We've got a dealer who supplies pathology labs, and he wants a benchtop slide stainer to sell with his own reagents and service. His customers dip racks by hand today, which ties up a technician who breathes xylene all day. He'd take 150 a year. The machine should take racks of 30 standard slides (76 x 26 x 1 mm, count on 0.5 kg for a wet rack) through any programme over 26 places: 18 reagents, three running-water rinses, one warm-air drying place at up to 85 °C, and the rest for loading, waiting and unloading. A transfer between any two places has to be done in 10 seconds, or short stains run over. A bath shouldn't need more than 600 ml, as reagents are dear.

It goes on a 750 mm deep bench, plugs and hoses included, in a gap 1,350 mm wide, and may weigh 125 kg empty. There's 230 V with 300 W for us, a cold tap with a G3/4 thread at up to 6 bar, and a 25 mm drain hose. There's no duct to outdoors. People want to see the racks, and to put one in or take one out mid-run without opening up the baths. Nobody may get a hand near moving parts, and a 50 N tug mustn't open a loading place while the machine works in it. A blocked drain mustn't flood the lab. Xylene and alcohol get everywhere. It has to pass IEC 61010-1, and the dealer's technician services it where it stands.

I want it built for €7,000, parts and labour. We're a sheet-metal shop with a small milling corner. There's money for three small moulds, made outside, and two people to assemble.

**Design reasoning**

**Fitting 26 places on the bench**

A rack of 30 slides at 3 mm pitch is 90 mm long before its ends, and about 32 mm wide. A bath close round it is 51 x 118 mm at the rim, so places can stand 60 mm apart. The rack has to hang from something that can be lifted, so it gets an ear at each end, which makes it 147 mm from tip to tip.

One row of 26 is 1,560 mm long and misses the gap. A carousel needs the same 1,560 mm round its inner ends, which is a radius of 248 mm. With the rack outside that it is 790 mm across, deeper than the bench. Two rows of 13 take 780 mm. With 152 mm between rows, facing ears pass with 5 mm to spare. A third row would add another 152 mm of depth and take the machine to 772 mm. So it is two rows, in a chamber 952 mm wide, with the electrics in a column on the right behind a steel bulkhead. The cabinet is 1,200 mm wide.

**Lifting a rack without a gripper**

A motorised gripper would put another motor and more cable over open xylene. A fixed hook does the job if the arm can step sideways. It comes down 14 mm beside the rack, steps under the ears with 4 mm to spare, and lifts. Each V of the hook ends in a slot 2.55 mm wide for an ear of 2.28 mm, so the rack cannot swing far. It rises 132 mm from contact, and its foot then clears the ears of the other racks by 18 mm.

The arm is Cartesian. I put the X rails behind the chamber's back wall, away from drips and hands, and let the arm reach through a slot 26 mm high. A flat tongue of 9.53 mm aluminium passes there, with the arm's cables on top of it. The Y carriage, column and load come to about 3.3 kg, up to 0.29 m in front of the tongue's screws, which is about 9 N·m. I do not want that on one row of screws in the tongue's edge, so a roller on the front sill carries the beam's nose. X runs on two size 15 rails 90 mm apart, Y on two 10 mm rods, and Z on one miniature rail.

Toothed belts and steppers drive all three axes. Servos would know their position, but the margins do not ask for them and the price does not allow them.

- X: 1.2 N·m x 1.65/2.8 x 3 x 0.9 on a 15.9 mm pulley radius gives 120 N peak, and I count on half at speed. About 7.3 kg at 2 m/s² takes 15 N, and I allow 20 N for seals and cable chain.
- Y: 0.14 N·m x 3.71 x 0.9 / 9.55 mm gives 49 N peak, 24 N at speed. 3.3 kg at 1 m/s² takes 3 N plus the bushes' drag.
- Z: same drive. Slide and rack weigh 0.93 kg, so 9 N. A power-off brake of 0.2 N·m holds about 78 N through the gearbox, so the rack stays up when power goes.

**Baths that swell, and water that must not escape**

The baths are polypropylene. Stainless baths would not swell, but 25 welded ones a machine is 3,750 a year, and that eats the price. Moulding them uses two of my three moulds; the rack's side comb takes the third. Xylene can swell polypropylene by up to 3 %, which makes a bath 51.5 x 120.5 mm where it passes the deck. The deck's windows for the reagent baths are 53 x 122 mm. Under each reagent bath two rings straddle a bar of the shelf or drawer, so it grows from its middle. A bath holds 460 ml and covers the slides by 11 mm.

Rinse water enters through the floor of three baths and spills over their end notches into a stainless tub under the baths. If the drain blocks, a float at 55 mm above the bench cuts the valves' supply without asking the controller. From 60 mm a second pipe carries the water off.

**Vapour and heat**

With no duct, a fan draws chamber air through the arm's slot and a charcoal cartridge. I estimate 30 m³/h; over 0.025 m² of slot that is 0.34 m/s toward the rear. The price of this path is that the X rails sit in the exhaust stream. Their grease, wipers and rubber belt have yet to be proved in solvent vapour.

The oven must not draw solvent over its heater, so the heater stands in its own earthed housing and takes air through the base. About 6 m³/h of room air heated by 65 K needs 2.0 W/K x 65 = 130 W, and the heater gives 150 W. It has a 160 °C cut-out and a thermal fuse, and runs only while its fan turns.

**Getting racks in and out**

A hatch in the lid would open the chamber beside the arm. Instead a drawer at each end of the front row brings one bath out. The slides travel 250 mm, which brings even the ears clear of the front. A detent alone gives way to a tug, so a 4 mm solenoid bolt locks each drawer while the arm moves or the hook is down in it. At 50 N the bolt presses on the 1.52 mm drawer wall with 50/(4 x 1.52) = 8 MPa.

The hood is 5 mm acrylic, bent and glued. Glass is twice as heavy for the stays. Opening hood or drawer drops a safety relay, which cuts the drives' supply and lets the brake fall.

**Making 150 a year**

Nearly everything else is laser-cut and folded sheet of 1.2 to 3 mm, because that is our trade and no tool has to be paid off. The chamber's walls, deck and tub are 304. The outside is powder-coated mild steel, with the front and the two side frames welded into one shell. Welding pulls it about, so it screws down through 7.5 mm holes under large washers. The base is 3 mm and weighs about 20 kg; double gauge would take the machine to 130 kg, over the limit.

The arm's plates are milled 6061, since rods, motors and dowels need true bores. The belt anchors have toothed channels and are printed in PA12, as is the screen's bezel. Motors, rails, belts, slides, valve, sensors and controls are bought.

**Cables, assembly, service**

Five cables go to the arm, through one energy chain behind the back wall; three go on through a second chain to the column. The heater's leads pass the bulkhead in a grommet of their own. The mains wires run from the inlet at the rear to the switch at the front and back, between the bulkhead and the electrics panel.

We build upwards from the base: uprights, tub and water (then a leak test), drawers, oven, deck, X axis, back walls. Beam and column are built on a bench and hung on the tongue. Then come electrics, shell, doors and hood. For service, each side comes off after three screws at the rear, and the right one, once its earth lead is undone too, opens the electrics.

**Check against the brief**

- 26 places, 30 slides: met. With the two loose lids off the baths, the hook reaches every place with 5 mm or more to its X and Y stops.
- 0.5 kg: met on force, 9 N of the Z drive's 24 N. The hook hangs 104 mm beside rods 40 mm apart, so the rack twists them and sinks by about 0.5 mm at mid-span. The 18 mm over the other racks' ears covers it.
- 10 s: met, from lifting out to setting down. Corner to corner is 132/120 + 720/300 + 152/150 + 132/120 = 5.6 s, under 7 s with ramps.
- 600 ml: met, 460 ml.
- Bench and gap: met for the cabinet alone, 625 mm deep from the mains switch's rocker to the pipe stubs, 1,200 mm wide. That leaves 125 mm for plug and hoses, whose bends must still be laid out, with elbows if they need more.
- 125 kg: to be worked out again. It is 110 kg with the acrylic hood. The hood's 0.75 m² of 5 mm panes weigh 4.5 kg in acrylic and 9.4 kg in glass, which makes 115 kg before the new frame and the changes to the shell.
- 300 W: to be tested. Heater 150 W and controls about 54 W leave 96 W for drives that give 25 W of mechanical power together.
- 85 °C: to be tested with a full rack.
- Tap and drain: met, G3/4 at 6 bar on a 10 bar valve, and 25.4 mm pipes. Where water rules ask for an air gap, the installer adds it.
- Racks in view, and loaded mid-run: met, between transfers. An open drawer stops the arm, which then homes first, so a short stain can run over if the drawer is left open. So the controller frees a drawer only when the next transfer is further off than a loading and the homing take, and buzzes in time.
- Vapour at the operator: to be tested.
- Xylene and alcohol everywhere: missed at the hood and the rubber parts. Splashes can craze the hood's acrylic, so it must have toughened glass panes in a 304 frame, with its stays, the force at its lip and the machine's 110 kg worked out again. Mild steel would draw the magnets' field away from the hood's switches. The NBR seals, grommets and drain hoses, the oven's silicone seal and the natural-rubber buffers swell in xylene, and must become FKM.
- 50 N tug: met. The drawer's wall sees 8 MPa, where its 304 yields at about 200. The bolt sees about 20 MPa in bending, and its hardened 420 bears far more.
- Hands away from moving parts: missed. The hood is not locked, so the arm has to stop before a hand gets there. Its nose runs as little as 8 mm behind the hood's face, which a hand at 2 m/s crosses in 0.004 s, while the arm coasts for 7.3 x 0.3/20 = 0.1 s. The hood needs a lock that holds until the arm stands still, and that is then to be tested.
- Blocked drain: to be tested. The overflow pipe needs an outer hose of its own, supplied with the machine, as one shared with the drain could block with it.
- IEC 61010-1: to be tested. There is no stop button; the hood and the mains switch stop the machine, and an assessor may want more. The mains switch sits in the front of the control column, under the screen, as a hand can't reach round behind the machine in its gap. When it is off, the inlet and the wires from there to the switch stay live, so the technician pulls the mains plug before he opens the electrics, and a label there must tell him to.
- Service in place: missed. The sides' screws are at the rear, and the gap leaves only 150 mm beside the cabinet, so the machine must be drawn out to reach the electrics. The charcoal is changed from behind too. Electrics and charcoal must both come out through the front or the top, and the welded shell's stiffness then has to be worked out anew. The exit drawer's lock and the X belt's tensioning screw lie behind the left side, and the water valve is screwed on from behind, where the inlet's two fuses are changed too; a way to them from the front or the top must still be found.
- €7,000, and 150 a year from two assemblers: not costed or timed. Folded sheet, moulded baths and open-loop steppers serve it, but parts and hours must be added up before release.

Other weak spots stay open: lost steps show only at the next homing, so the arm needs encoders or a homing before every transfer, and I estimate that the hood shuts with about 33 N at its lip, still to be measured.

The model that follows has neither the glass hood with its lock nor the new service access yet, nor the FKM parts, the overflow's outer hose and the label. I won't release it before it has them all.

design.py (build123d, millimetres) builds the pieces and their assembly, and ends with product, the parts list, where each made piece names the folder of its shop programs. Its other words: bodies: what moves as one, the first standing still; joins: how the copies of a body hold; joints: a tree, each at 0 in the pose drawn; stops: copies that meet at the end of a range; loops: pins that close a linkage; couples: gears, screws, belts and cables; cables: drawn only; order: each copy with the way it comes from, and how far; show: about six seconds of the product at work; in_place: wound, tied or threaded where it sits; carries: the load of its use; yearly: how many are made in a year; spec: the ratings, loads, sizes and flows of such a product; drives: what moves each axis; tools: tool points with their payload. Part 1 of 5:

FILE: design.py
"""ATS200 automatic tissue stainer: a three-axis arm dips racks of slides in two rows of 13 stations."""

import math
from collections import Counter
from functools import cache
from typing import NamedTuple

from build123d import *


X, Y, Z = Vector(1, 0, 0), Vector(0, 1, 0), Vector(0, 0, 1)
CUT = Mode.SUBTRACT

# Stock
THIN, SKIN, TRAY, STRUT, FRAME = 1.21, 1.52, 1.9, 2.28, 3.04  # sheet gauges
DOOR_POST, TAB, PLATE, SLAB = 3.42, 6.35, 9.53, 12.7  # plate
ACRYLIC = 5

# Cabinet: x from its left end, y from its front face, z from the bench
WIDTH, DEPTH = 1200, 600
BOTTOM, STEP_Z, RECESS = 15, 75, 25
NOSE_Z, NOSE_R, SLOPE = 263, 16, 19.3
CREST_Y, CREST_R, BACK_SLOPE = 350, 400, 9.5
FRONT_TOP, DOOR_TOP, DOOR_W, DOOR_GAP = 25, 14, 90, 1.5  # the tops are measured up the slope
DOOR_X, DOOR_POST_W = (53, 798), 10
WALL_X = (24, 976)  # the chamber's two side walls
MIDDLE = sum(WALL_X) / 2
SHELL_PLAY, WALL_SEAL = 2.5, 3.5  # the welded shell clears the chamber's walls by so much, beside and above them; sponge fills the gap
CAP_X = WALL_X[0] - FRAME - SHELL_PLAY
LEDGE_DROP, LEDGE_X, LEDGE_Y = 5, 34.5, (76, 422)
WALL_DROP = LEDGE_DROP + SKIN + SHELL_PLAY
BASE_Z = BOTTOM + SKIN
FLOOR = BASE_Z + FRAME
BASE_X, BASE_Y, PORT_PANEL_Z = 6, 28.5, 120
SHELL_X, SIDE_LIP = 2 * SKIN, 17  # a side cover and its frame close each end of the shell
KEYHOLES, KEYHOLE_L, PIN_D, PIN_HEAD = ((18, 110), (18, 235), (300, 31), (300, 355)), 12, 8, 12
REAR_Y = DEPTH - SKIN
FEET = [(x, y) for x in (45, WIDTH - 45) for y in (62, 560)]
WELD_NUT_H, WELD_NUT_COLLAR, WELD_NUT_HOLE = 8, (12.4, 1.15), 12.6  # DIN 929 M10
SILL_Y, SILL_Z = (26.5, 73.5), 267
DECK_Z, BACK_Y, SLOT_Z = 170, 425, (322, 348)
LINER_Y = BACK_Y + THIN
WALL_SCREW_X = (73, 358, 642, 927)
LINER_HOLES = ((85, 258), (245, 311), (245, 195), (405, 195))  # of the side liners
BEZEL_X, BEZEL_W, BEZEL_S, BEZEL_H = 1089, 214, (137, 332), 22
SCREEN_S, SCREEN_WINDOW, SCREEN_CASE = 240, (166, 121), (188, 148, 17)
GASKET_T, GASKET_GAP, GASKET_LAND, BEZEL_BOSS = 2, 1.4, 5, 8  # the screen lies between two foam gaskets, squeezed by 30 %

# Stations
STATIONS, STATION_PITCH = 13, 60
STATION_X = [64 + STATION_PITCH * k for k in range(STATIONS)]
ROW_Y = (175, 327)
WASH_X, OVEN_X = STATION_X[9:12], STATION_X[-1]
DRAWER_X = (STATION_X[0], STATION_X[-1])
SHELF_Z = 95
VESSEL_W, VESSEL_L, VESSEL_H, VESSEL_WALL, VESSEL_DRAFT = 51, 118, 105, 2.5, 1
VESSEL_CORNER, VESSEL_HEEL = 6, 3.5
# Xylene swells a bath by up to 3 %, to 51.5 x 120.5 at the deck. Every seat takes that, and the two rings under a bath
# straddle a bar between their windows, so that it grows from its middle
DECK_WINDOW, FOOT_WINDOW, FOOT_BAR, LID_PLAY = (53, 122), (37, 48), 10, 2.5
VESSEL_FOOT, FOOT_WALL, FOOT_PLAY = (35, 45, 3), 1.6, 0.5
NOTCH_TOP, NOTCH_FLOOR, NOTCH_DEPTH, SPILL = 16, 9, 8, 22
RIM_Z = SHELF_Z + VESSEL_H
LID_X, LID_L, LID_SKIRT = STATION_X[4], 536, 16
SLIDES, SLIDE_PITCH, SLIDE_SIZE, SLIDE_Z = 30, 3, (26, 1, 76), 105
EAR_Y, EAR_Z, EAR_NOTCH_Z, EAR_HEEL, HANGER_Y = 67, (200, 215), 205, 60, 50
RACK_HALF, RACK_FOOT, RACK_WINDOWS, RACK_RAILS = 16, 28, 5, ((102, 113), (138, 144), (160, 166))
COMB_X, COMB_WALL, COMB_TOOTH, COMB_LEDGE, COMB_POST = SLIDE_SIZE[0] / 2 + 0.4, 2, 2.4, 5, 4.4
RACK = Location((OVEN_X, ROW_Y[1], 0))  # one rack dries in the oven

# Tub, water, oven and fumes
TUB_X, TUB_Y, TUB_RIM, TUB_FRONT_Z, SPLASH_Z = (WALL_X[0], 824), (100, 424), 88, 110, 167
TUB_FALL, TUB_TILT, TUB_FEET = 12, 1.5, (70, 780)  # the floor falls from both ends to the drain, and tilts to the rear
TUB_PLAY = 2  # at each end of the welded tub
DRAIN_X, DRAIN_Z, DRAIN_D, DRAIN_WALL, DRAIN_L = sum(TUB_X) / 2, 38, 25.4, 1.5, 32
OUTLET_Y, OUTLET_L, PIPE_HOLE = 565, 55, DRAIN_D + 0.1  # a hose joins each pipe of the tub to one in the base, and takes up what they are out of line
DRAIN_HOSE_Y, DRAIN_HOSE_L, DRAIN_HOSE_D, HOSE_CLAMP_W, HOSE_CLAMP_Y = 431, 160, 31, 9, (438, 575)
OUTLETS = ((DRAIN_X, DRAIN_Z), (484, 71))  # the drain, and an overflow below every other opening of the tub
FLOAT_AT, FLOAT_LEAD_Z = Vector(544, 403, SHELF_Z - FRAME), 116  # the float rises at z = 55, before the overflow runs
SHELF_GAP_X = (585, 743)  # open behind the wash stations
WATER_Z, BLOCK_SIZE, SPIGOT_D, SPIGOT_L, VALVE_PITCH, VALVE_Y, O_RING_SEAT = 79, (156, 25.4, 25.4), 8, 12, 30, 527, 10.8
OVEN_W, OVEN_L, OVEN_PLAY, WAX_TRAY, WAX_GRIP_Y = 52, 116, 1, (44, 109, 9), (22, 46)
OVEN_DRAIN_PITCH, OVEN_DRAIN_L = 42, 44  # slots on both sides of the wax tray let a spill through to the tub
AIR_SLOTS, AIR_SLOT_PITCH, AIR_SLOT_L = 14, 6, 9  # a row along the whole rack, below the nozzle's lip
PLENUM_DEEP, PLENUM_L, PLENUM_Z = 13, 87, (113, 161)
NOZZLE_SEAL = (30.5, 36, 41)  # bore, hole, rim: the nozzle squeezes it by 23 %
HEATER_Z, HEATER_W, HEATER_L, HEATER_PORT, SPACER_T, SMALL_FAN_L, SMALL_FAN_PITCH = 137, 44, 25, 34, 5, 20, 32
HOUSING_X, HOUSING_Y, HOUSING_TOP, NOZZLE_D, NOZZLE_WALL, NOZZLE_L = (830, 905), (297, 400), 163, 31.75, 1.5, 11
HOUSING_HOLES = ((845, 86), (880, HEATER_Z))  # grommets for the heater's leads and the fan's
BAY_EARTH_HOLE, BAY_SIGNAL_HOLE = (874, 108), (935, 120)
BAY_HOLES = (*HOUSING_HOLES, BAY_EARTH_HOLE, BAY_SIGNAL_HOLE)  # grommets in the wall that shuts the rear bay
FILTER_X, FILTER_Z, FILTER_W, FILTER_H, FILTER_Y, FILTER_GAP, FAN_PITCH, FAN_L = 330, 215, 150, 120, 566, 3.5, 82.5, 38

# Drawers
RUNNER_L, RUNNER_H, RUNNER_T, RUNNER_Y, RUNNER_Z, RUNNER_STROKE = 250, 35, 12.7, 30, 130, 125
RUNNER_HOLES, CARRIER_HOLES = (37, 133, 229), (18, 70)
CARRIER_HALF, VESSEL_STOP = DRAWER_X[0] - WALL_X[0] - RUNNER_T, 60
CARRIER_Z, FINGER_W, FINGER_AT = (110, 160), 16, 42
STAND_Y = 280
DRAWER_SENSOR, SENSOR_D = (227, 103), 12  # it sees the last few millimetres of the carrier's wall
DRAWER_LOCK, LOCK_D, BOLT_D, BOLT_HOLE, BOLT_STROKE = (95, 104), 16, 4, 7, 5  # a bolt enters the carrier's wall
BARREL_IN, BARREL_OUT = 14, 16  # sensor and lock, from the face that their nuts bear on
CARRIER_MARKS = (70, 120, 205)  # small holes in the carrier's wall, under the runner

# Hood
HOOD_FOOT, HOOD_BROW, HOOD_TAIL, HOOD_R = (26, SILL_Z + 1.6), (107, 522), (464.5, 474), 40
HINGE_Y, HINGE_R, HINGE_L, HINGE_X, HOOD_OPEN = 468, 3.5, 44, (MIDDLE - 425, MIDDLE, MIDDLE + 425), 65
HANDLE_X, HANDLE_UP, HOOD_HANDLE_L, LID_HANDLE_L = (MIDDLE - 305, MIDDLE + 305), 42, 110, 70
HOOD_BLOCK, HOOD_BLOCK_Z = 8, (410, 462)  # a clear bar is bonded into each rear corner
HOOD_SWITCH_X, HOOD_SWITCH_Y, HOOD_SWITCH_SIZE, HOOD_SWITCH_HOLES = (MIDDLE - 442, MIDDLE + 442), 34, (40, 8, 6), ((-12, 9), (12, 9))  # under the sill
MAGNET_D, MAGNET_UP = 6, 8  # one lies flush in each end of the hood's lip
STAY_PIVOT, STAY_PIN, STAY_ARM, STAY_LINK = Vector(0, 395, 350), Vector(0, 350, 405), 70, 98

HOOK_X, HOOK_Y = STATION_X[-1], 185
Y_RANGE, Z_RANGE = (170 - HOOK_Y, 332 - HOOK_Y), (-157, 3)
PICK_Z, SIDESTEP = -153, 14  # the hook comes down beside a rack, and steps under its ears with 4 to spare
BEAM_X = HOOK_X + 104
BEAM, LIFT = Location((BEAM_X, 0, 0)), Location((HOOK_X, HOOK_Y, 0))  # origins of the beam's and the lift's pieces

# X axis, behind the back wall
X_BEAM_Y, X_BEAM_Z, X_RAIL_Z, X_RAIL_X, X_RAIL_L, X_BLOCK_AT = 500, (255, 385), (275, 365), 535, 870, 31
CARRIAGE_Y, CARRIAGE_HALF = X_BEAM_Y - 28, 62
BUFFER_D, BUFFER_H, BUFFER_POST, BUFFER_AT = 15, 6, 70, (465, 370)
X_RANGE = (WALL_X[0] + BUFFER_POST + BUFFER_H + CARRIAGE_HALF - BEAM_X, WALL_X[1] - BUFFER_H - CARRIAGE_HALF - BEAM_X)
TONGUE_Z = 331
TROUGH_Y, TROUGH_Z = (434, 472), 180
ARM_HOLE, SIGNAL_HOLE, MAINS_HOLE, LEVEL_HOLE, SILL_HOLE = (456, 200), (480, 130), (510, 130), (480, 100), (52, 230)  # grommets for the cables
CABLE_D, BAND_PITCH, BAND_X, BAND_Y, CLIP_LIFT, CLIP_EAR = 3, 3.2, -22.6, 452, 2.5, 13.5  # five cables lie side by side on their way to the arm
Y_CABLE_HOLE, Z_CABLE_HOLE = (-27, 386), (-31.5, 345)
RISER_X, CHAIN_RUNS_X = -56, (-17, 19)  # the cables rise in front of the X carriage; the Y chain's fixed and moving run
X_ANCHOR, Y_ANCHOR, Z_ANCHOR = (-20, 20), (-9, 15), (-9, 9)  # each grips six teeth of its belt or more
BELT_PLAY = 0.3

# Y axis, from the beam's middle
BAR_Z, BEAM_HALF, BEAM_Y, END_L = 276, 32, (74, 420), 19.05
BAR_TOP = BAR_Z + PLATE
ROD_X, ROD_Z, ROD_D, BUSH_D, BUSH_L = 20, 320, 10, 19, 55
ROD_SEAT, BUSH_SEAT, MOTOR_SEAT, LEAD_IN = 10.02, 19.05, 22.1, 0.5
Y_BLOCK_X, Y_BLOCK_HALF, Y_BLOCK_Z = (-38, 31), 30, (307, 333)
BEAM_TOP, NOSE_PLATE_TOP, ROLLER_Y, ROLLER_D = 368, 388, 44, 20
ROLLER_Z = SILL_Z + ROLLER_D / 2

# Z axis, from the hook's middle
LIFT_BACK = BEAM_X + Y_BLOCK_X[0] - HOOK_X
LIFT_FACE = LIFT_BACK - PLATE
COLUMN_HALF, COLUMN_Z, COLUMN_BEVEL, COLUMN_SIDE, POST_L = 48, (224, 470), (26, 22), (68, 76), 35
COLUMN_X = LIFT_FACE - POST_L - THIN
Z_RAIL_Y, Z_RAIL_Z, Z_RAIL_L, Z_BLOCK_Z = 22, 352, 215, 429
PLUG_GROMMET = (19, 25, 30)  # bore, hole, rim: the Z motor's plug goes in through it
BLADE_Y, BLADE_Z, ANCHOR_PAD = -1, 382, 6
HOOK_TOP, HOOK_V, HOOK_SLOT, HOOK_BAR, HOOK_BAR_L = 410, 337, (2.55, 7.5), 22.225, 122

# Electrics, in the control column
PANEL_X, PANEL_Y, PANEL_TOP = 1030, (110, 460), 280
PANEL_FACE = PANEL_X + TRAY
DRIVER_Y, DRIVER_Z, DIN_Y, DIN_Z, DIN_L = (135, 180, 225), 205, 355, 225, 204
BOARD_Y, BOARD_Z, BOARD_SIZE, BOARD_HOLES, BOARD_POST = 355, 105, (150, 90, 1.6), [(x, y) for x in (-70, 0, 70) for y in (-40, 40)], 10
INPUTS, OUTPUTS = ("Exit drawer", "Entry drawer", "X home", "Y home", "Z home", "Hood"), ("Valve 1", "Valve 2", "Valve 3", "Fume fan", "Oven fan", "Brake")
BOARD_PLUGS = {"Controller": (-62, 0), "Supply": (63, -22), "Interlock": (61, -34), "Level": (-61, -34),
               **{name: (x, y) for names, y in ((INPUTS, 35), (OUTPUTS, -35)) for name, x in zip(names, (-50, -32, -14, 14, 32, 50))}}
SUPPLY_X, SUPPLY_Y, SUPPLY_L, SUPPLY_Z = 1122, (172, 355), (159, 129), FLOOR + STRUT
SUPPLY_HOLES = [[(a * 38.5, b * along) for a in (-1, 1) for b in (-1, 1)] for along in (58.5, 52.5)]
RELAY_AT, INLET_X, INLET_Z = (1080, 490), 1120, 72
SWITCH_AT, SWITCH_HOLE = Vector(BEZEL_X, 0, 170), (22, 30)  # the mains switch, in the front under the screen
CONTACTOR_AT, CONTACTOR_SIZE, CONTACTOR_HOLE = Vector(PANEL_FACE, 185, 97), (45, 58, 57), 34

THREAD_PITCH = {3: 0.5, 4: 0.7, 5: 0.8, 6: 1, 10: 1.5}
CLEARANCE = {2.2: 2.6, 2.9: 3.4, 3: 3.4, 4: 4.5, 5: 5.5, 6: 6.6}
CLINCH = {3: (4.2, 6.3, 1.5), 4: (5.4, 7.9, 2), 5: (6.4, 8.7, 2)}  # self-clinching nuts: hole, diameter, height
STUD_D, RING_T, WASHER_T = 4, 0.8, 0.5
DOWEL_FIT = 0.02  # a dowel's holes are reamed so much under and over its size
DOWEL_SLOT = (0.2, 1.2)  # in folded sheet the second dowel lies in a cut slot, with so much play across and along
WIDE_HOLE, LARGE_WASHER = {3: 5.5, 4: 7.5}, {3: (3.2, 9, 1), 4: (4.3, 12, 1.6)}  # where a weldment is screwed on; washers of DIN 7349: bore, diameter, thickness
SIDES = (1, -1)  # left and right: the way from each side wall into the chamber


class Rail(NamedTuple):
    """A profile rail and its carriage, as sold."""

    width: float
    height: float
    pitch: float
    screw: int
    head: float
    sink: float
    top: float
    gap: float
    block_w: float
    block_l: float
    steel_l: float
    holes: float
    deep: float


X_RAIL = Rail(15, 15, 60, 4, 7.5, 5.3, 28, 4.3, 34, 61.4, 39.4, 26, 5)
Z_RAIL = Rail(12, 8, 25, 3, 6, 4.5, 13, 3, 27, 45.4, 32.4, 20, 3.5)


class Drive(NamedTuple):
    """A belt drive with two HTD pulleys of 20 teeth. Its plane lies on the motor's face, with x toward the idler."""

    plane: Plane
    pitch: float
    width: float
    span: float
    deck: float  # height of the face that carries the idler
    mid: float  # height of the belt's middle
    hub: float  # length of the pulley's hub
    sleeve: float  # length of the idler's sleeve

    @property
    def radius(self):
        return TEETH * self.pitch / (2 * math.pi)

    @property
    def face(self):
        return self.width + 3.7 * self.pitch / 3

    def at(self, x, y, z):
        return self.plane.from_local_coords((x, y, z))

    def place(self, x, y, z):
        return self.plane.location * Location((x, y, z))


TEETH = 20
X_DRIVE = Drive(Plane((1020, 505, 320), x_dir=-X, z_dir=-Y), 5, 15, 950, 5, 23, 7.5, 24.5)
Y_DRIVE = Drive(Plane((0, 378, BAR_Z), x_dir=-Y, z_dir=Z), 3, 9, 267, PLATE, 23, 7.5, 14.5)
Z_DRIVE = Drive(Plane((LIFT_BACK, -16, 250), x_dir=Z, z_dir=-X), 3, 9, 204, PLATE, 23, 7.5, 14.5)
IDLER_SLOTS, RACE_R, JACK_REACH = (25, 39), 5.5, 40
X_MOTOR_L, SMALL_MOTOR_L, BRAKE_L = 90, 48, 26  # with their gearboxes
X_SENSOR = Plane((BEAM_X + 57, X_BEAM_Y, 320), x_dir=X, z_dir=-Y)
Y_SENSOR = Plane((-22, 154, BAR_TOP), x_dir=Y, z_dir=Z)
Z_SENSOR = Plane((LIFT_FACE, -38, 430), x_dir=Z, z_dir=-X)


class Chain(NamedTuple):
    """An energy chain, as sold. Its end brackets have two tapped holes in their floors."""

    width: float
    height: float
    radius: float
    length: float
    end: float
    floor: float

    @property
    def holes(self):
        return [(self.end / 2 + s * (self.end / 2 - 5), 0, 0) for s in (-1, 1)]


X_CHAIN, Y_CHAIN = Chain(27, 15, 28, 480, 22, 4.5), Chain(15, 10, 18, 150, 18, 2.5)


# ---- Places that follow from the sizes

def sin(degrees):
    return math.sin(math.radians(degrees))


def cos(degrees):
    return math.cos(math.radians(degrees))


def tan(degrees):
    return math.tan(math.radians(degrees))


def roof_z(y, drop=0):
    """Height of the cabinet's top at y, or of a face that lies by drop under it."""
    return min(NOSE_Z + y * tan(SLOPE) - drop / cos(SLOPE), NOSE_Z + CREST_Y * tan(SLOPE) + (y - CREST_Y) * tan(BACK_SLOPE) - drop / cos(BACK_SLOPE))


def roof(rear, front, drop=0, inside=0):
    """The corners of that face from the rear to the front; inside takes the sheet's thickness off the crest's radius."""
    y = CREST_Y + drop * (1 / cos(SLOPE) - 1 / cos(BACK_SLOPE)) / (tan(SLOPE) - tan(BACK_SLOPE))
    return [(rear, roof_z(rear, drop)), (y, roof_z(y, drop), CREST_R - drop - inside), (front, roof_z(front, drop))]


def slope(s, n=0):
    """(y, z) of the point that lies s up the front slope and n above it."""
    return s * cos(SLOPE) - n * sin(SLOPE), NOSE_Z + s * sin(SLOPE) + n * cos(SLOPE)


def wall(side, inward=0):
    """x at a distance from the chamber's left (1) or right (-1) wall."""
    return WALL_X[side < 0] + side * inward


def end(side, inward=0):
    """x at a distance from the cabinet's left (1) or right (-1) end."""
    return WIDTH * (side < 0) + side * inward


def runner_wall(side, inward=0):
    """x at a distance from the face that carries the exit (1) or the entry (-1) drawer's runner."""
    return TUB_X[side < 0] + side * inward


def square(pitch):
    return [(a * pitch / 2, b * pitch / 2) for a in (-1, 1) for b in (-1, 1)]


def row(pitch, length):
    """Evenly spaced holes of a rail, about its middle."""
    count = int((length - 10) // pitch) + 1
    return [pitch * (k - (count - 1) / 2) for k in range(count)]


def stay_elbow(pin):
    """Where the stay's arm and link meet when the hood's pin is here."""
    span = pin - STAY_PIVOT
    angle = math.degrees(math.acos((STAY_ARM**2 + span.length**2 - STAY_LINK**2) / (2 * STAY_ARM * span.length)))
    return STAY_PIVOT + span.normalized().rotate(Axis.X, angle) * STAY_ARM


def stay_plane(side, at, way):
    return Plane((wall(side), at.Y, at.Z), x_dir=way, z_dir=X * side)


BEZEL = Plane((BEZEL_X, *slope(0)), x_dir=X, z_dir=Z.rotate(Axis.X, SLOPE))
STRIP_UP = Z.rotate(Axis.X, BACK_SLOPE)
HINGE_AT = Vector(0, HINGE_Y, roof_z(HINGE_Y, LEDGE_DROP - HINGE_R))
HOOD_LEAN = math.degrees(math.atan2(HOOD_BROW[0] - HOOD_FOOT[0], HOOD_BROW[1] - HOOD_FOOT[1]))
HOOD_UP, HOOD_OUT = Z.rotate(Axis.X, -HOOD_LEAN), -Y.rotate(Axis.X, -HOOD_LEAN)
HOOD_HANDLES = [Plane(Vector(x, *HOOD_FOOT) + HOOD_UP * HANDLE_UP, x_dir=X, z_dir=HOOD_OUT) for x in HANDLE_X]
ELBOW = stay_elbow(STAY_PIN)
ELBOW_OPEN = stay_elbow(HINGE_AT + (STAY_PIN - HINGE_AT).rotate(Axis.X, -HOOD_OPEN))
STAY_STOP_AT, STAY_STOP_R, STAY_HALF = 22, 3, 6
STAY_WAY = (ELBOW_OPEN - STAY_PIVOT).normalized().rotate(Axis.X, -math.degrees(math.asin((STAY_STOP_R + STAY_HALF) / STAY_STOP_AT)))
STAY_BASES = [stay_plane(s, STAY_PIVOT, STAY_WAY) for s in SIDES]
ARM_WAY = (ELBOW - STAY_PIVOT).normalized()
MAGNETS = [Vector(x, *HOOD_FOOT) + HOOD_UP * MAGNET_UP for x in HOOD_SWITCH_X]
Z_STOPS = [(Z_RAIL_Y + 10.5, Z_BLOCK_Z + reach + s * (Z_RAIL.block_l / 2 + 4)) for reach, s in zip(Z_RANGE, (-1, 1))]
COLLAR_L, COLLAR_D, COLLAR_BORE, COLLAR_CHAMFER = 8, 22, 10.1, 0.5
COLLAR_Y = [HOOK_Y + reach + s * (Y_BLOCK_HALF + COLLAR_L / 2) for reach, s in zip(Y_RANGE, (-1, 1))]
END_Y = (BEAM_Y[0] + END_L / 2, BEAM_Y[1] - END_L / 2)
POSTS = ((-40, 231), (40, 231), (8, 460))
Z_PLUG_AT = Vector(LIFT_BACK + SMALL_MOTOR_L - 6, 11.5, Z_DRIVE.plane.origin.Z)  # on the motor cover's rear face, in line with the socket
BOARD = Plane((PANEL_X + BOARD_POST, BOARD_Y, BOARD_Z), x_dir=Y, z_dir=X)
BOARD_POSTS = [BOARD.from_local_coords((x, y, 0)) for x, y in BOARD_HOLES]
TONGUE_TOP = TONGUE_Z + PLATE
CLIPS = (Vector(510, BAND_Y, TROUGH_Z), Vector(BEAM_X + BAND_X, 432, TONGUE_TOP), Vector(BEAM_X - 8, HOOK_Y + 19.5, Y_BLOCK_Z[1]))
CLIP_WAYS = (Y, X, -Y)  # toward the ear of each
X_CHAIN_TOP, Y_CHAIN_Z = TROUGH_Z + 2 * X_CHAIN.radius + X_CHAIN.height, TONGUE_TOP + SKIN + Y_CHAIN.width / 2
# The fixed and the moving end of each chain: the origin lies under the floor where the links begin, and x points away from them
X_CHAIN_ENDS = (Plane((446, BAND_Y, TROUGH_Z), x_dir=X, z_dir=Z), Plane((-88, BAND_Y, X_CHAIN_TOP), x_dir=X, z_dir=-Z))
Y_CHAIN_ENDS = (Plane((CHAIN_RUNS_X[0] - Y_CHAIN.height / 2, 228, Y_CHAIN_Z), x_dir=Y, z_dir=X),
                Plane((BEAM_X - HOOK_X + CHAIN_RUNS_X[1] + Y_CHAIN.height / 2, -25, Y_CHAIN_Z), x_dir=Y, z_dir=-X))
X_KEEPER_Y = X_DRIVE.at(0, 0, X_DRIVE.mid - X_DRIVE.width / 2 - 0.2).Y  # a keeper closes each belt anchor's channel
Y_KEEPER_Z = Y_DRIVE.at(0, 0, Y_DRIVE.mid - Y_DRIVE.width / 2 - 0.2).Z
Z_KEEPER_X = Z_DRIVE.at(0, 0, Z_DRIVE.mid - Z_DRIVE.width / 2 - 0.2).X


# ---- Screws. A set is drilled into each piece that it passes, and stands in the assembly at the same places.
# Set screws, axles and all screws of the arm go in with medium thread locker, except those in plastics.

HEADS = {"ISO7380": "Button screw", "ISO4762": "Cap screw", "ISO4026": "Set screw", "TAPPING": "Tapping screw"}
BUTTON, CAP, GRUB, TAPPING = HEADS
FIXINGS, PRESSED, DOWELS, COUNT = [], [], [], Counter()


def numbered(piece, count):
    """Names for the next copies of a piece."""
    COUNT[piece] += count
    return [f"{piece}-{k + 1}" for k in range(COUNT[piece] - count, COUNT[piece])]


class Pressed:
    """Self-clinching parts in one sheet. A nut stands on its face; what has a length goes through from a flush head."""

    def __init__(self, piece, hole, sheet, way, at, length=0, body="frame"):
        self.piece, self.hole, self.sheet, self.way, self.at, self.length, self.body = piece, hole, sheet, Vector(way), [Vector(p) for p in at], length, body
        self.copies = numbered(piece, len(at))
        PRESSED.append(self)


def clinch_nuts(d, sheet, way, at, body="frame"):
    return Pressed(f"Clinch nut M{d}", CLINCH[d][0], sheet, way, at, body=body)


class Studs(Pressed):
    """Each has a lock nut, which clamps what lies within grip of the head."""

    def __init__(self, length, sheet, way, at, grip):
        super().__init__(f"Clinch stud M{STUD_D}x{length}", STUD_D, sheet, way, at, length)
        self.grip, self.nuts = grip, numbered(f"Lock nut M{STUD_D}", len(at))


class Earth(Studs):
    """A stud of its own for one earth lead, on a masked spot; the lead leaves its ring terminal along lead."""

    def __init__(self, sheet, t, way, at, lead):
        super().__init__(10, sheet, way, [at], t + RING_T)
        self.ring = Plane(Vector(at) + way * t, x_dir=lead.cross(way), z_dir=way)


class Screws:
    """Screws of one size that are driven the same way; at: where the heads bear."""

    def __init__(self, form, d, length, way, at, body="frame", origin=Location()):
        self.form, self.d, self.length, self.way, self.at, self.body, self.origin = form, d, length, Vector(way), [Vector(p) for p in at], body, origin
        self.size = f"{'' if form == TAPPING else 'M'}{d}x{length}"
        self.piece = f"{HEADS[form]} {self.size}"
        self.copies, self.hole, self.washers = numbered(self.piece, len(at)), CLEARANCE[d], []
        FIXINGS.append(self)

    def into(self, sheet, grip):
        """They run into clinch nuts on that sheet's far face, which lies grip under their heads."""
        clinch_nuts(self.d, sheet, self.way, [p + self.way * grip for p in self.at], self.body)
        return self


class Floating(Screws):
    """Button screws on large washers, in holes so wide that a weldment is set before they are tightened; at: where the washers bear."""

    def __init__(self, d, length, way, at):
        self.lift = LARGE_WASHER[d][2]
        super().__init__(BUTTON, d, length, way, [Vector(p) - way * self.lift for p in at])
        self.hole, self.washers = WIDE_HOLE[d], numbered(f"Large washer M{d}", len(at))

    def into(self, sheet, grip):
        return super().into(sheet, self.lift + grip)


class Dowels:
    """Pins that are pressed into the piece named. at: where each leaves it along way, half its length out; they slip into the next pieces."""

    def __init__(self, d, length, holder, way, at, body, origin):
        self.d, self.length, self.holder, self.way, self.at, self.body, self.origin = d, length, holder, way, [Vector(p) for p in at], body, origin
        self.piece = f"Dowel {d}x{length}"
        self.copies = numbered(self.piece, len(at))
        DOWELS.append(self)


def through_walls(d, length, places):
    """Button screws from outside through the left and the right upright."""
    return [Screws(BUTTON, d, length, X * s, [(wall(s, -FRAME), y, z) for y, z in places]) for s in SIDES]


def between_walls(sheet, t, d, length, places):
    return [s.into(sheet, FRAME + t) for s in through_walls(d, length, places)]


def idler_screws(drive, axle, body, origin):
    way, top = -drive.plane.z_dir, drive.deck + TAB
    return (Screws(BUTTON, 4, 12, way, [drive.at(drive.span - s, 0, top) for s in IDLER_SLOTS], body, origin),
            Screws(BUTTON, 5, axle, way, [drive.at(drive.span, 0, top + drive.sleeve)], body, origin))


def sensor_screws(plane, body, origin):
    return Screws(BUTTON, 3, 8, -plane.z_dir, [plane.from_local_coords((s * 8.5, 0, 3)) for s in (-1, 1)], body, origin)


def pulley_screw(drive, d, length, flat, body, origin):
    return Screws(GRUB, d, length, -drive.plane.x_dir, [drive.at(flat + length, 0, drive.mid - drive.face / 2 - drive.hub / 2)], body, origin)


def clip_screw(k, body="frame", origin=Location()):
    return Screws(BUTTON, 3, 6, -Z, [CLIPS[k] - origin.position + CLIP_WAYS[k] * CLIP_EAR + Z * 2], body, origin)


def chain_screws(chain, end, t, length, body="frame", origin=Location()):
    return Screws(BUTTON, 3, length, end.z_dir, [end.from_local_coords(Vector(p) - Z * t) for p in chain.holes], body, origin)


UPRIGHTS, RUNNER_WALLS = ("Left upright-1", "Bulkhead-1"), ("Left upright-1", "Runner stand-1")
FRAMES, CARRIERS = ("Left frame-1", "Right frame-1"), ("Exit carrier-1", "Entry carrier-1")

UPRIGHT_STUDS = [Studs(12, "Base-1", Z, [(wall(s, -12), y, BASE_Z) for y in (90, 240, 390, 540)], 2 * FRAME) for s in SIDES]
STAND_STUDS = Studs(12, "Base-1", Z, [(TUB_X[1] + 14, y, BASE_Z) for y in (70, 165, 260)], 2 * FRAME)
TUB_SCREWS = [Floating(4, 10, -Z, [(x, y - s * 14, FLOOR + SKIN) for x in (130, 330, 540, 740)]).into("Base-1", SKIN + FRAME) for s, y in zip(SIDES, TUB_Y)]
SHELF_SCREWS = [Screws(BUTTON, 4, 8, Y * s, [(x, y - s * SKIN, 81) for x in (130, 330, 570, last)]).into("Vessel shelf-1", SKIN + FRAME) for s, y, last in zip(SIDES, TUB_Y, (730, 780))]
WASH_SCREWS = Screws(BUTTON, 4, 10, -Z, [(WASH_X[1] + s * STATION_PITCH / 2, ROW_Y[1], SHELF_Z) for s in (-1, 1)])
VALVE_SCREWS = Screws(BUTTON, 4, 12, -Y, [(WASH_X[1] + s * 22.5, DEPTH, WATER_Z) for s in (-1, 1)])
OVEN_SCREWS = Screws(BUTTON, 3, 6, -Z, [(OVEN_X + s * 16, ROW_Y[1] + 68, SHELF_Z + SKIN) for s in (-1, 1)]).into("Vessel shelf-1", SKIN + FRAME)
OVEN_SIDE, HEATER_AT = OVEN_X + OVEN_W / 2, Vector(HOUSING_X[0] + SKIN + SPACER_T, ROW_Y[1], HEATER_Z)
FAN_AT, CUTOUT_AT = HEATER_AT + X * (HEATER_L + SPACER_T), HEATER_AT + Vector(HEATER_L / 2, HEATER_W / 2, 0)
HEATER_SCREWS = Screws(CAP, 3, 60, -X, [FAN_AT + Vector(SMALL_FAN_L, a, b) for a, b in square(SMALL_FAN_PITCH)]).into("Heater housing-1", FAN_AT.X + SMALL_FAN_L - HOUSING_X[0])
HOUSING_SCREWS = Screws(BUTTON, 4, 8, -Z, [(x, y - s * 12, FLOOR + SKIN) for x in (856, 892) for s, y in zip(SIDES, HOUSING_Y)]).into("Base-1", SKIN + FRAME)
HEATER_COVER_SCREWS = Screws(BUTTON, 4, 8, -Z, [(HOUSING_X[1] + 13, y + s * 15, FLOOR + SKIN) for s, y in zip(SIDES, HOUSING_Y)]).into("Base-1", SKIN + FRAME)
PROBE_AT, PROBE_THREAD, PROBE_L = Vector(OVEN_SIDE + (PLENUM_DEEP - SKIN) / 2, ROW_Y[1] + PLENUM_L / 2 + SKIN, 120), 5, 30  # its tip lies in the air just ahead of the slots
CUTOUT_SCREWS = Screws(BUTTON, 3, 4, -Y, [CUTOUT_AT + Vector(0, 1, s * 12) for s in (-1, 1)])
PROBE_NUT = clinch_nuts(3, "Plenum probe end-1", -Y, [PROBE_AT - Y * SKIN])
HEATER_RING = Plane(HEATER_AT + Vector(HEATER_L / 2, -HEATER_W / 2, 0), x_dir=-X, z_dir=-Y)
HEATER_EARTH_SCREW = Screws(BUTTON, 4, 6, Y, [HEATER_RING.origin - Y * RING_T])
BAY_WALL_SCREWS = Screws(BUTTON, 4, 8, -Z, [(x, TUB_Y[1] + 14, FLOOR + SKIN) for x in (845, 935)]).into("Base-1", SKIN + FRAME)
HOOD_SWITCH_STUDS = Studs(12, "Front liner-1", -Z, [(x + a, HOOD_SWITCH_Y + b, SILL_Z) for x in HOOD_SWITCH_X for a, b in HOOD_SWITCH_HOLES], SKIN + 3)
RACK_SCREWS = [Screws(TAPPING, 2.2, 6.5, Y * -s, [(x, s * (HANGER_Y + STRUT), z) for x in (12, -12) for z in (120, 152)], "rack", RACK) for s in SIDES]
RUNNER_SCREWS = [Screws(BUTTON, 4, 6, X * -s, [(runner_wall(s, 1), RUNNER_Y + y, RUNNER_Z) for y in RUNNER_HOLES]).into(sheet, 1 + FRAME) for s, sheet in zip(SIDES, RUNNER_WALLS)]
DRAWERS = ("exit drawer", "entry drawer")
CARRIER_SCREWS = [Screws(BUTTON, 4, 6, X * -s, [(runner_wall(s, RUNNER_T + SKIN), RUNNER_Y + y, RUNNER_Z) for y in CARRIER_HOLES], body) for s, body in zip(SIDES, DRAWERS)]
DOOR_HOLES = [(s * 13, 92) for s in (-1, 1)]
DOOR_SCREWS = [Screws(BUTTON, 3, 8, -Z, [(x + a, y, SHELF_Z + FRAME + WASHER_T) for a, y in DOOR_HOLES], body).into(sheet, WASHER_T + FRAME + SKIN) for x, body, sheet in zip(DRAWER_X, DRAWERS, CARRIERS)]
DECK_SCREWS = between_walls("Deck-1", STRUT, 4, 8, [(y, 157) for y in (120, 300, 400)])
SILL_SCREWS = between_walls("Front liner-1", SKIN, 3, 6, [(y, SILL_Z - 13) for y in (41, 58)])
FRONT_LINER_SCREWS = Screws(BUTTON, 4, 6, Y, [(x, SILL_Y[1] - SKIN, 183) for x in (130, 420, 710, 930)]).into("Deck-1", SKIN + STRUT)
SIDE_LINER_SCREWS = [Screws(BUTTON, 4, 8, X * -s, [(wall(s, THIN), y, z) for y, z in LINER_HOLES]).into(sheet, THIN + FRAME) for s, sheet in zip(SIDES, UPRIGHTS)]
TROUGH_SCREWS = between_walls("Cable trough-1", SKIN, 3, 6, [(y, TROUGH_Z - 12) for y in (445, 461)])
TROUGH_CLIP_SCREW = clip_screw(0).into("Cable trough-1", 2 + SKIN)
TROUGH_CHAIN_SCREWS = chain_screws(X_CHAIN, X_CHAIN_ENDS[0], SKIN, 6)
LOWER_RAIL_SCREWS = between_walls("Lower liner rail-1", STRUT, 4, 8, [(443, z) for z in (302, 314)])
UPPER_RAIL_SCREWS = between_walls("Upper liner rail-1", STRUT, 4, 8, [(443, z) for z in (356, 368)])
DECK_BACK_SCREWS, MAP_SCREWS, UPPER_WALL_SCREWS = (Screws(BUTTON, 4, 6, Y, [(x, BACK_Y, z) for x in WALL_SCREW_X]).into(sheet, THIN + STRUT)
                                                   for z, sheet in ((183, "Deck-1"), (307, "Lower liner rail-1"), (371, "Upper liner rail-1")))

X_BEAM_SCREWS = through_walls(6, 12, [(X_BEAM_Y + SLAB / 2, z) for z in (266, 372)])
X_RAIL_SCREWS = Screws(CAP, 4, 16, Y, [(X_RAIL_X + x, X_BEAM_Y - X_RAIL.height + X_RAIL.sink, z) for z in X_RAIL_Z for x in row(X_RAIL.pitch, X_RAIL_L)])
BUFFER_NUTS = [clinch_nuts(4, sheet, X * -s, [(wall(s, -FRAME), *BUFFER_AT)]) for s, sheet in zip(SIDES, UPRIGHTS)]
X_BRACKET_SCREWS = Screws(BUTTON, 5, 8, -X, [(wall(-1, -2 * FRAME), 459, X_DRIVE.plane.origin.Z + s * 24) for s in (-1, 1)]).into("Bulkhead-1", 2 * FRAME)
X_MOTOR_SCREWS = Screws(CAP, 4, 10, -Y, [X_DRIVE.at(a, b, -5) for a, b in square(47.14)]).into("X motor bracket-1", 5 + FRAME)
X_IDLER_SCREWS = idler_screws(X_DRIVE, 30, "frame", Location())
JACK_SCREW = Screws(CAP, 3, 20, X, [(wall(1, -FRAME), X_BEAM_Y - TAB / 2, X_DRIVE.plane.origin.Z)])  # draws the X idler back
X_SENSOR_SCREWS = sensor_screws(X_SENSOR, "frame", Location())
X_PULLEY_SCREW = pulley_screw(X_DRIVE, 4, 5, 4.5, "x pulley", Location())

ON_BEAM = ("beam", BEAM)
CARRIAGE_HOLES = [Vector(s * X_BLOCK_AT + a, CARRIAGE_Y - PLATE, z + b) for z in X_RAIL_Z for s in (-1, 1) for a, b in square(X_RAIL.holes)]
CHAIN_BRACKET_SCREWS = Screws(CAP, 4, 16, Y, [p - Y * TRAY for p in CARRIAGE_HOLES[:2]], *ON_BEAM)
CARRIAGE_SCREWS = Screws(CAP, 4, 14, Y, CARRIAGE_HOLES[2:], *ON_BEAM)
X_CHAIN_SCREWS = chain_screws(X_CHAIN, X_CHAIN_ENDS[1], TRAY, 6, *ON_BEAM)
SHELF_CHAIN_SCREWS = chain_screws(Y_CHAIN, Y_CHAIN_ENDS[0], SKIN, 4, *ON_BEAM)
TONGUE_SCREWS = Screws(CAP, 5, 16, -Y, [(x, CARRIAGE_Y - 5.3, TONGUE_Z + PLATE / 2) for x in (-22, 0, 22)], *ON_BEAM)
X_ANCHOR_SCREWS = Screws(CAP, 3, 30, Y, [(s * 10, CARRIAGE_Y - PLATE, TONGUE_Z + PLATE / 2 + b * 8) for s in (-1, 1) for b in (-1, 1)], *ON_BEAM)
TONGUE_CLIP_SCREW = clip_screw(1, *ON_BEAM)
HANGER_SCREWS = Screws(CAP, 5, 20, -Z, [(s * 10, END_Y[1], TONGUE_TOP + SKIN) for s in (-1, 1)], *ON_BEAM)
END_DOWELS = [(s * 27, 5) for s in (-1, 1)]  # they hold the beam square to the X axis
TONGUE_DOWELS = Dowels(4, 12, "Tongue-1", -Z, [(x, END_Y[1] + y, TONGUE_Z) for x, y in END_DOWELS], *ON_BEAM)
BAR_DOWELS = Dowels(4, 12, "Beam bar-1", Z, [(x, END_Y[1] + y, BAR_TOP) for x, y in END_DOWELS], *ON_BEAM)
BAR_SCREWS = Screws(BUTTON, 5, 20, Z, [(s * 10, y, BAR_Z) for y in END_Y for s in (-1, 1)], *ON_BEAM)
ROD_SCREWS = Screws(GRUB, 4, 5, -Z, [(s * ROD_X, y, ROD_Z + ROD_D / 2 + 5) for y in END_Y for s in (-1, 1)], *ON_BEAM)
COLLAR_SCREWS = Screws(GRUB, 4, 5, -Z, [(ROD_X, y, ROD_Z + ROD_D / 2 + 5) for y in COLLAR_Y], *ON_BEAM)
NOSE_PLATE_SCREWS = Screws(BUTTON, 4, 8, Y, [(s * 26, BEAM_Y[0] - TRAY, 309) for s in (-1, 1)], *ON_BEAM)
ROLLER_SCREW = Screws(BUTTON, 5, 18, Y, [(0, ROLLER_Y, ROLLER_Z)], *ON_BEAM)
COVER_HOLES = (295, 324)
BEAM_COVER_SCREWS = [Screws(BUTTON, 3, 5, X * s, [(-s * (BEAM_HALF + THIN), y, z) for y in ends for z in COVER_HOLES], *ON_BEAM) for s, ends in zip(SIDES, (END_Y[:1], END_Y))]
Y_MOTOR_SCREWS = Screws(CAP, 3, 10, -Z, [Y_DRIVE.at(a, b, 6.2) for a, b in square(31)], *ON_BEAM)
Y_IDLER_SCREWS = idler_screws(Y_DRIVE, 20, *ON_BEAM)
Y_SENSOR_SCREWS = sensor_screws(Y_SENSOR, *ON_BEAM)
Y_PULLEY_SCREW = pulley_screw(Y_DRIVE, 3, 4, 3.5, "y pulley", BEAM)

ON_COLUMN = ("column", LIFT)
BEAM_MIDDLE = BEAM_X - HOOK_X
LIFT_PLATE_SCREWS = Screws(CAP, 4, 16, X, [(LIFT_FACE, y, ROD_Z + s * 8.5) for y in (-22, 2) for s in (-1, 1)], *ON_COLUMN)
LIFT_DOWELS = Dowels(4, 12, "Lift plate-1", X, [(LIFT_BACK, y, ROD_Z + s * 8.5) for y, s in ((24, -1), (-10, 1))], *ON_COLUMN)
Y_ANCHOR_SCREWS = Screws(CAP, 3, 40, -Z, [(BEAM_MIDDLE + 1, y, Y_BLOCK_Z[1] - 3.3) for y in (-4, 8)], *ON_COLUMN)
Y_BRACKET_SCREWS = Screws(BUTTON, 3, 5, -Z, [(BEAM_MIDDLE + 10, y, Y_BLOCK_Z[1] + SKIN) for y in (-21, -11)], *ON_COLUMN)
Y_CHAIN_SCREWS = chain_screws(Y_CHAIN, Y_CHAIN_ENDS[1], SKIN, 4, *ON_COLUMN)
CARRIAGE_CLIP_SCREW = clip_screw(2, *ON_COLUMN)
Z_RAIL_SCREWS = Screws(CAP, 3, 10, X, [(LIFT_FACE - Z_RAIL.height + Z_RAIL.sink, Z_RAIL_Y, Z_RAIL_Z + z) for z in row(Z_RAIL.pitch, Z_RAIL_L)], *ON_COLUMN)
Z_STOP_SCREWS = Screws(BUTTON, 4, 16, X, [(LIFT_FACE - 10, y, z) for y, z in Z_STOPS], *ON_COLUMN)
Z_MOTOR_SCREWS = Screws(CAP, 3, 10, X, [Z_DRIVE.at(a, b, 6.2) for a, b in square(31)], *ON_COLUMN)
Z_IDLER_SCREWS = idler_screws(Z_DRIVE, 20, *ON_COLUMN)
Z_SENSOR_SCREWS = sensor_screws(Z_SENSOR, *ON_COLUMN)
Z_PULLEY_SCREW = pulley_screw(Z_DRIVE, 3, 4, 3.5, "z pulley", LIFT)
MOTOR_COVER_SCREWS = Screws(BUTTON, 3, 6, -X, [(LIFT_BACK + THIN, 21, z) for z in (238, 265)], *ON_COLUMN)
COLUMN_SCREWS = Screws(BUTTON, 3, 6, X, [(COLUMN_X, y, z) for y, z in POSTS], *ON_COLUMN)

ON_HOOK = ("hook", LIFT)
ARM_X = LIFT_FACE - Z_RAIL.top - FRAME
LIFT_ARM_SCREWS = Screws(BUTTON, 3, 6, X, [(ARM_X, Z_RAIL_Y + Z_RAIL.holes / 2, Z_BLOCK_Z + s * Z_RAIL.holes / 2) for s in (-1, 1)], *ON_HOOK)
Z_ANCHOR_SCREWS = Screws(BUTTON, 3, 12, X, [(ARM_X - ANCHOR_PAD, Z_RAIL_Y - Z_RAIL.holes / 2, Z_BLOCK_Z + s * Z_RAIL.holes / 2) for s in (-1, 1)], *ON_HOOK)
Z_KEEPER_SCREWS = Screws(BUTTON, 3, 16, X, [(ARM_X - ANCHOR_PAD, -1.5, Z_BLOCK_Z + s * 4.5) for s in (-1, 1)], *ON_HOOK)
HOOK_SCREWS = Screws(BUTTON, 3, 10, Z, [(0, y, HOOK_TOP - STRUT - FRAME) for y in (22, 35)], *ON_HOOK)
HOOK_DOWELS = Dowels(3, 10, "Hook bar-1", -Z, [(0, y, HOOK_TOP) for y in (13, 44)], *ON_HOOK)

SIDE_SCREWS = [Floating(4, 10, Z, [(end(s, 13), y, BOTTOM) for y in (130, 310, 490)]).into("Base-1", SKIN + FRAME) for s in SIDES]
FRONT_SCREWS = Floating(4, 10, Z, [(x, BASE_Y + 14, BOTTOM) for x in (140, 425, 710, 890, 1120)]).into("Base-1", SKIN + FRAME)
BEZEL_SCREWS = Screws(TAPPING, 2.9, 9.5, BEZEL.z_dir, [BEZEL.from_local_coords((s * 85, up, -SKIN)) for s in (-1, 1) for up in (156, 323)])
REAR_SIDE_SCREWS = [Screws(BUTTON, 3, 6, -Y, [(end(s, 11), DEPTH, z) for z in (145, 260, 375)]).into(sheet, 2 * SKIN) for s, sheet in zip(SIDES, FRAMES)]
REAR_FRAME_SCREWS = Floating(3, 6, -Y, [(end(-1, 26), DEPTH, z) for z in (145, 260)]).into("Right frame-1", 2 * SKIN)
REAR_UPRIGHT_SCREWS = [Screws(BUTTON, 3, 6, -Y, [(wall(s, 13), DEPTH, z) for z in (145, 365)]) for s in SIDES]
REAR_STRIP_SCREWS = Screws(BUTTON, 3, 6, -Y, [(x, DEPTH, 405) for x in (120, MIDDLE, 880)]).into("Top strip-1", 2 * SKIN)
REAR_COLUMN_SCREWS = Floating(3, 6, -Y, [(x, DEPTH, 410) for x in (1020, 1160)]).into("Column top-1", 2 * SKIN)
FILTER_SCREWS = Screws(BUTTON, 3, 6, -Y, [(FILTER_X + a * (FILTER_W - 20), DEPTH + SKIN, FILTER_Z + b * (FILTER_H + 20)) for a, b in square(1)]).into("Rear panel-1", 2 * SKIN)
FAN_SCREWS = Screws(CAP, 4, 45, Y, [(FILTER_X + a, FILTER_Y - FAN_L, FILTER_Z + b) for a, b in square(FAN_PITCH)]).into("Filter housing-1", FAN_L + SKIN)

LEAF_T, LEAF_W, LEAF_HOLE = 1.5, 18, (14, 12)
STRIP_BACK = Y.rotate(Axis.X, BACK_SLOPE)
HINGE_STRIP_SCREWS = Screws(BUTTON, 3, 8, -STRIP_UP, [HINGE_AT + X * (x + s * LEAF_HOLE[0]) + STRIP_BACK * LEAF_HOLE[1] + STRIP_UP * (LEAF_T - HINGE_R)
                                                     for x in HINGE_X for s in (-1, 1)]).into("Upper liner rail-1", LEAF_T + SKIN + STRUT)
HINGE_HOOD_SCREWS = Screws(BUTTON, 3, 12, -Y, [HINGE_AT + Vector(x + s * LEAF_HOLE[0], LEAF_T - HINGE_R, LEAF_HOLE[1]) for x in HINGE_X for s in (-1, 1)], "hood")
HOOD_HANDLE_SCREWS = Screws(BUTTON, 3, 10, HOOD_OUT, [p.from_local_coords((s * (HOOD_HANDLE_L / 2 - 17), 0, -ACRYLIC)) for p in HOOD_HANDLES for s in (-1, 1)], "hood")
LID_HANDLE_SCREWS = [Screws(BUTTON, 3, 6, Z, [(LID_X + s * (LID_HANDLE_L / 2 - 17), y, RIM_Z) for s in (-1, 1)]) for y in ROW_Y]
STAY_BASE_SCREWS = [Screws(BUTTON, 4, 10, -p.z_dir, [p.from_local_coords((-4, s * 16, THIN + 2)) for s in (-1, 1)]).into(sheet, 2 + THIN + FRAME) for p, sheet in zip(STAY_BASES, UPRIGHTS)]
STAY_HOOD_SCREWS = [Screws(BUTTON, 4, 10, X * s, [STAY_PIN + Vector(wall(s), y, 0) for y in (-15, 15)], "hood") for s in SIDES]

PANEL_SCREWS = Screws(BUTTON, 4, 8, -Z, [(PANEL_X - 13, y, FLOOR + TRAY) for y in (130, 285, 435)]).into("Base-1", TRAY + FRAME)
DRIVER_SCREWS = Screws(BUTTON, 4, 8, -X, [(PANEL_FACE + 4, y, DRIVER_Z + s * 56) for y in DRIVER_Y for s in (-1, 1)]).into("Electrics panel-1", 4 + TRAY)
DIN_SCREWS = Screws(BUTTON, 4, 6, -X, [(PANEL_FACE + 1, DIN_Y + s * 75, DIN_Z) for s in (-1, 1)]).into("Electrics panel-1", 1 + TRAY)
CONTACTOR_SCREWS = Screws(BUTTON, 4, 8, -X, [CONTACTOR_AT + Vector(4, 0, s * CONTACTOR_HOLE) for s in (-1, 1)]).into("Electrics panel-1", 4 + TRAY)
BOARD_STANDOFFS = Pressed("Board post", CLINCH[3][0], "Electrics panel-1", X, [p - X * BOARD_POST for p in BOARD_POSTS], BOARD_POST)
BOARD_SCREWS = Screws(BUTTON, 3, 6, -X, [p + X * BOARD_SIZE[2] for p in BOARD_POSTS])
SUPPLY_SCREWS = Screws(BUTTON, 3, 4, Z, [(SUPPLY_X + a, y + b, FLOOR) for y, holes in zip(SUPPLY_Y, SUPPLY_HOLES) for a, b in holes])  # a supply takes 2 mm of screw at most

SUPPLY_TRAY_SCREWS = Screws(BUTTON, 3, 5, -Z, [(SUPPLY_X + s * 55, y, SUPPLY_Z) for s in (-1, 1) for y in (140, 380)])
RELAY_SCREWS = Screws(BUTTON, 4, 10, -Z, [(RELAY_AT[0], RELAY_AT[1] + s * 23.8, FLOOR + 4) for s in (-1, 1)]).into("Base-1", 4 + FRAME)
INLET_SCREWS = Screws(BUTTON, 3, 6, -Y, [(INLET_X + s * 18, DEPTH + 3, INLET_Z) for s in (-1, 1)])
EARTHS = {"inlet": Earth("Base-1", FRAME, Z, (1150, 510, BASE_Z), Y),
          "base": Earth("Base-1", FRAME, Z, (1130, 440, BASE_Z), -X),
          "bulkhead": Earth("Bulkhead-1", FRAME, X, (wall(-1), 545, 200), Z),
          "oven": Earth("Heater housing-1", SKIN, Y, (BAY_EARTH_HOLE[0], HOUSING_Y[1] - SKIN, 55), Z),
          "heater": Earth("Heater housing-1", SKIN, Y, (HEATER_RING.origin.X, HOUSING_Y[0], 60), Z),
          "shell": Earth("Right frame-1", SKIN, -X, (end(-1, SKIN), 583, 200), Z),
          "side": Earth("Right side-1", SKIN, -X, (WIDTH, 500, 310), -Z),
          "rear": Earth("Rear panel-1", SKIN, -Y, (1079, DEPTH, 200), Z)}


# ---- Sketches and features that many pieces use

def chain(points, closed=False):
    """Edges through corners (x, y) or (x, y, radius)."""
    spots = [Vector(p[0], p[1]) for p in points]
    stops = []
    for k, (p, spot) in enumerate(zip(points, spots)):
        if len(p) < 3 or not closed and k in (0, len(points) - 1):
            stops.append([spot])
            continue
        back, on = (spots[k - 1] - spot).normalized(), (spots[(k + 1) % len(spots)] - spot).normalized()
        half = back.get_angle(on) / 2
        stops.append([spot + back * (p[2] / tan(half)), spot + (back + on).normalized() * (p[2] / sin(half) - p[2]), spot + on * (p[2] / tan(half))])
    edges = []
    for here, there in zip(stops, stops[1:] + stops[:closed]):
        if (there[0] - here[-1]).length > 1e-6:
            edges.append(Edge.make_line(here[-1], there[0]))
        if len(there) == 3:
            edges.append(Edge.make_three_point_arc(*there))
    return edges


def outline(points):
    return Face(Wire(chain(points, closed=True)))


def rect(x0, x1, y0, y1, r=0):
    return outline([(x, y, r) if r else (x, y) for x, y in ((x0, y0), (x1, y0), (x1, y1), (x0, y1))])


def bent(points, t):
    """The section of folded sheet. The metal lies left of the corners; a third number is an inside radius other than t."""
    spots = [Vector(p[0], p[1]) for p in points]
    lefts = [Z.cross(b - a).normalized() for a, b in zip(spots, spots[1:])]
    near, far = [], []
    for p, spot, a, b in zip(points, spots, lefts[:1] + lefts, lefts + lefts[-1:]):
        r, turns_left, across = p[2] if len(p) > 2 else t, a.cross(b).Z > 0, spot + (a + b) * (t / (1 + a.dot(b)))
        near.append((spot.X, spot.Y, r + t * turns_left))
        far.append((across.X, across.Y, r + t * (not turns_left)))
    return Face(Wire([*chain(near), Edge.make_line(near[-1][:2], far[-1][:2]), *chain(far[::-1]), Edge.make_line(far[0][:2], near[0][:2])]))


def along_x(section, x0, x1, mode=Mode.ADD):
    """Extrudes a section drawn in (y, z)."""
    extrude(Plane.YZ.offset(x0) * section, amount=abs(x1 - x0), dir=X * (x1 - x0), mode=mode)


def along_y(section, y0, y1, mode=Mode.ADD):
    """Extrudes a section drawn in (x, z)."""
    extrude(Plane.XZ.offset(-y0) * section, amount=abs(y1 - y0), dir=Y * (y1 - y0), mode=mode)


def along_z(section, z0, z1, mode=Mode.ADD):
    extrude(Plane.XY.offset(z0) * section, amount=abs(z1 - z0), dir=Z * (z1 - z0), mode=mode)


def block(x0, x1, y0, y1, z0, z1, mode=Mode.ADD):
    along_z(rect(x0, x1, y0, y1), z0, z1, mode)


def rounds(places, way, d, length, mode=Mode.ADD):
    with Locations(*[Plane(p, z_dir=way).location for p in places]):
        Cylinder(d / 2, length, align=(Align.CENTER, Align.CENTER, Align.MIN), mode=mode)


def bores(places, way, d, depth):
    rounds(places, way, d, depth, CUT)


def hexagon(at, way, flats, length, mode=Mode.ADD):
    corners = [(flats / math.sqrt(3) * cos(60 * k), flats / math.sqrt(3) * sin(60 * k)) for k in range(6)]
    extrude(Plane(at, z_dir=way) * outline(corners), amount=length, dir=way, mode=mode)


def turned(points):
    """Revolves a half section (radius, z)."""
    revolve(Plane.XZ * outline(points), Axis.Z)


def flange(start, stop, out, up, reach, t, relief=0):
    """Folds a flange off a web, with its bend reliefs. From start to stop the outer faces meet; out points off the web, up along the flange."""
    start, span, relief = Vector(start), Vector(stop) - Vector(start), relief or t
    plane = Plane(start, x_dir=out, z_dir=out.cross(up))
    extrude(Pos(span.normalized() * -relief) * (plane * rect(-2.5 * t, t, -0.1, t + 0.1)), amount=span.length + 2 * relief, dir=span, mode=CUT)
    extrude(plane * bent([(-2.5 * t, 0), (0, 0), (0, reach)], t), amount=span.length, dir=span)


def seats(places, way, d, depth):
    """Bores that fit, each with a lead-in."""
    bores(places, way, d, depth)
    with Locations(*[Plane(p, z_dir=way).location for p in places]):
        Cone(d / 2 + LEAD_IN, d / 2, LEAD_IN, align=(Align.CENTER, Align.CENTER, Align.MIN), mode=CUT)


def clear(*sets):
    for s in sets:
        bores(s.at, s.way, s.hole, s.length)


def slotted(s, along, home=Vector()):
    """Slots that let a piece be set by 1 each way; home: where the piece's origin stands."""
    r = CLEARANCE[s.d] / 2
    for p in s.at:
        extrude(Plane(p - home, x_dir=along, z_dir=s.way) * rect(-r - 1, r + 1, -r, r, r), amount=s.length, dir=s.way, mode=CUT)


def clinch_holes(sheet, t, home=Vector()):
    for s in PRESSED:
        if s.sheet == sheet:
            bores([p - home - s.way * t for p in s.at], s.way, s.hole, 2 * t)


def ease(folded, t, r):
    """Rounds the four corners of a plain folded strip."""
    fillet(folded.edges().filter_by(GeomType.LINE).filter_by(lambda e: abs(e.length - t) < 0.001 and abs(e.tangent_at(0).X) < 0.001), r)


def tapped(*sets, past=1):
    """Tapped holes through sheet or plate, which ends within past of the screws' tips."""
    for s in sets:
        bores(s.at, s.way, s.d, s.length + past)


def blind(*sets):
    for s in sets:
        bores(s.at, s.way, s.d, s.length + 3.5 * THREAD_PITCH[s.d])


def dowel_seats(pins, depth):
    bores(pins.at, -pins.way, pins.d - DOWEL_FIT, depth)


def dowel_holes(pins, depth):
    bores(pins.at, pins.way, pins.d + DOWEL_FIT, depth)


def dowel_hole_and_slot(pins, depth):
    """The first dowel locates the piece. The second clocks it, in a slot that points at the first."""
    (first, second), (across, along) = pins.at, ((pins.d + play) / 2 for play in DOWEL_SLOT)
    bores([first], pins.way, pins.d + DOWEL_FIT, depth)
    extrude(Plane(second, x_dir=second - first, z_dir=pins.way) * rect(-along, along, -across, across, across), amount=depth, dir=pins.way, mode=CUT)


def foot_windows(places, z, t):
    """A pair takes the two rings under a bath."""
    w, l = (size / 2 for size in FOOT_WINDOW)
    extrude([Pos(x, y + s * (FOOT_BAR / 2 + l), z) * rect(-w, w, -l, l, 4) for x, y in places for s in (-1, 1)], amount=t, dir=-Z, mode=CUT)


def counterbore(s, d):
    bores(s.at, -s.way, d, 6)


def vents(plane, columns, rows, pitch, length):
    """Slots 4 wide in a grid about the plane's origin."""
    slots = [plane * Pos(pitch * (i - (columns - 1) / 2), (length + 8) * (j - (rows - 1) / 2)) * rect(-2, 2, -length / 2, length / 2, 2) for i in range(columns) for j in range(rows)]
    extrude(Compound(slots).faces(), amount=4, both=True, mode=CUT)
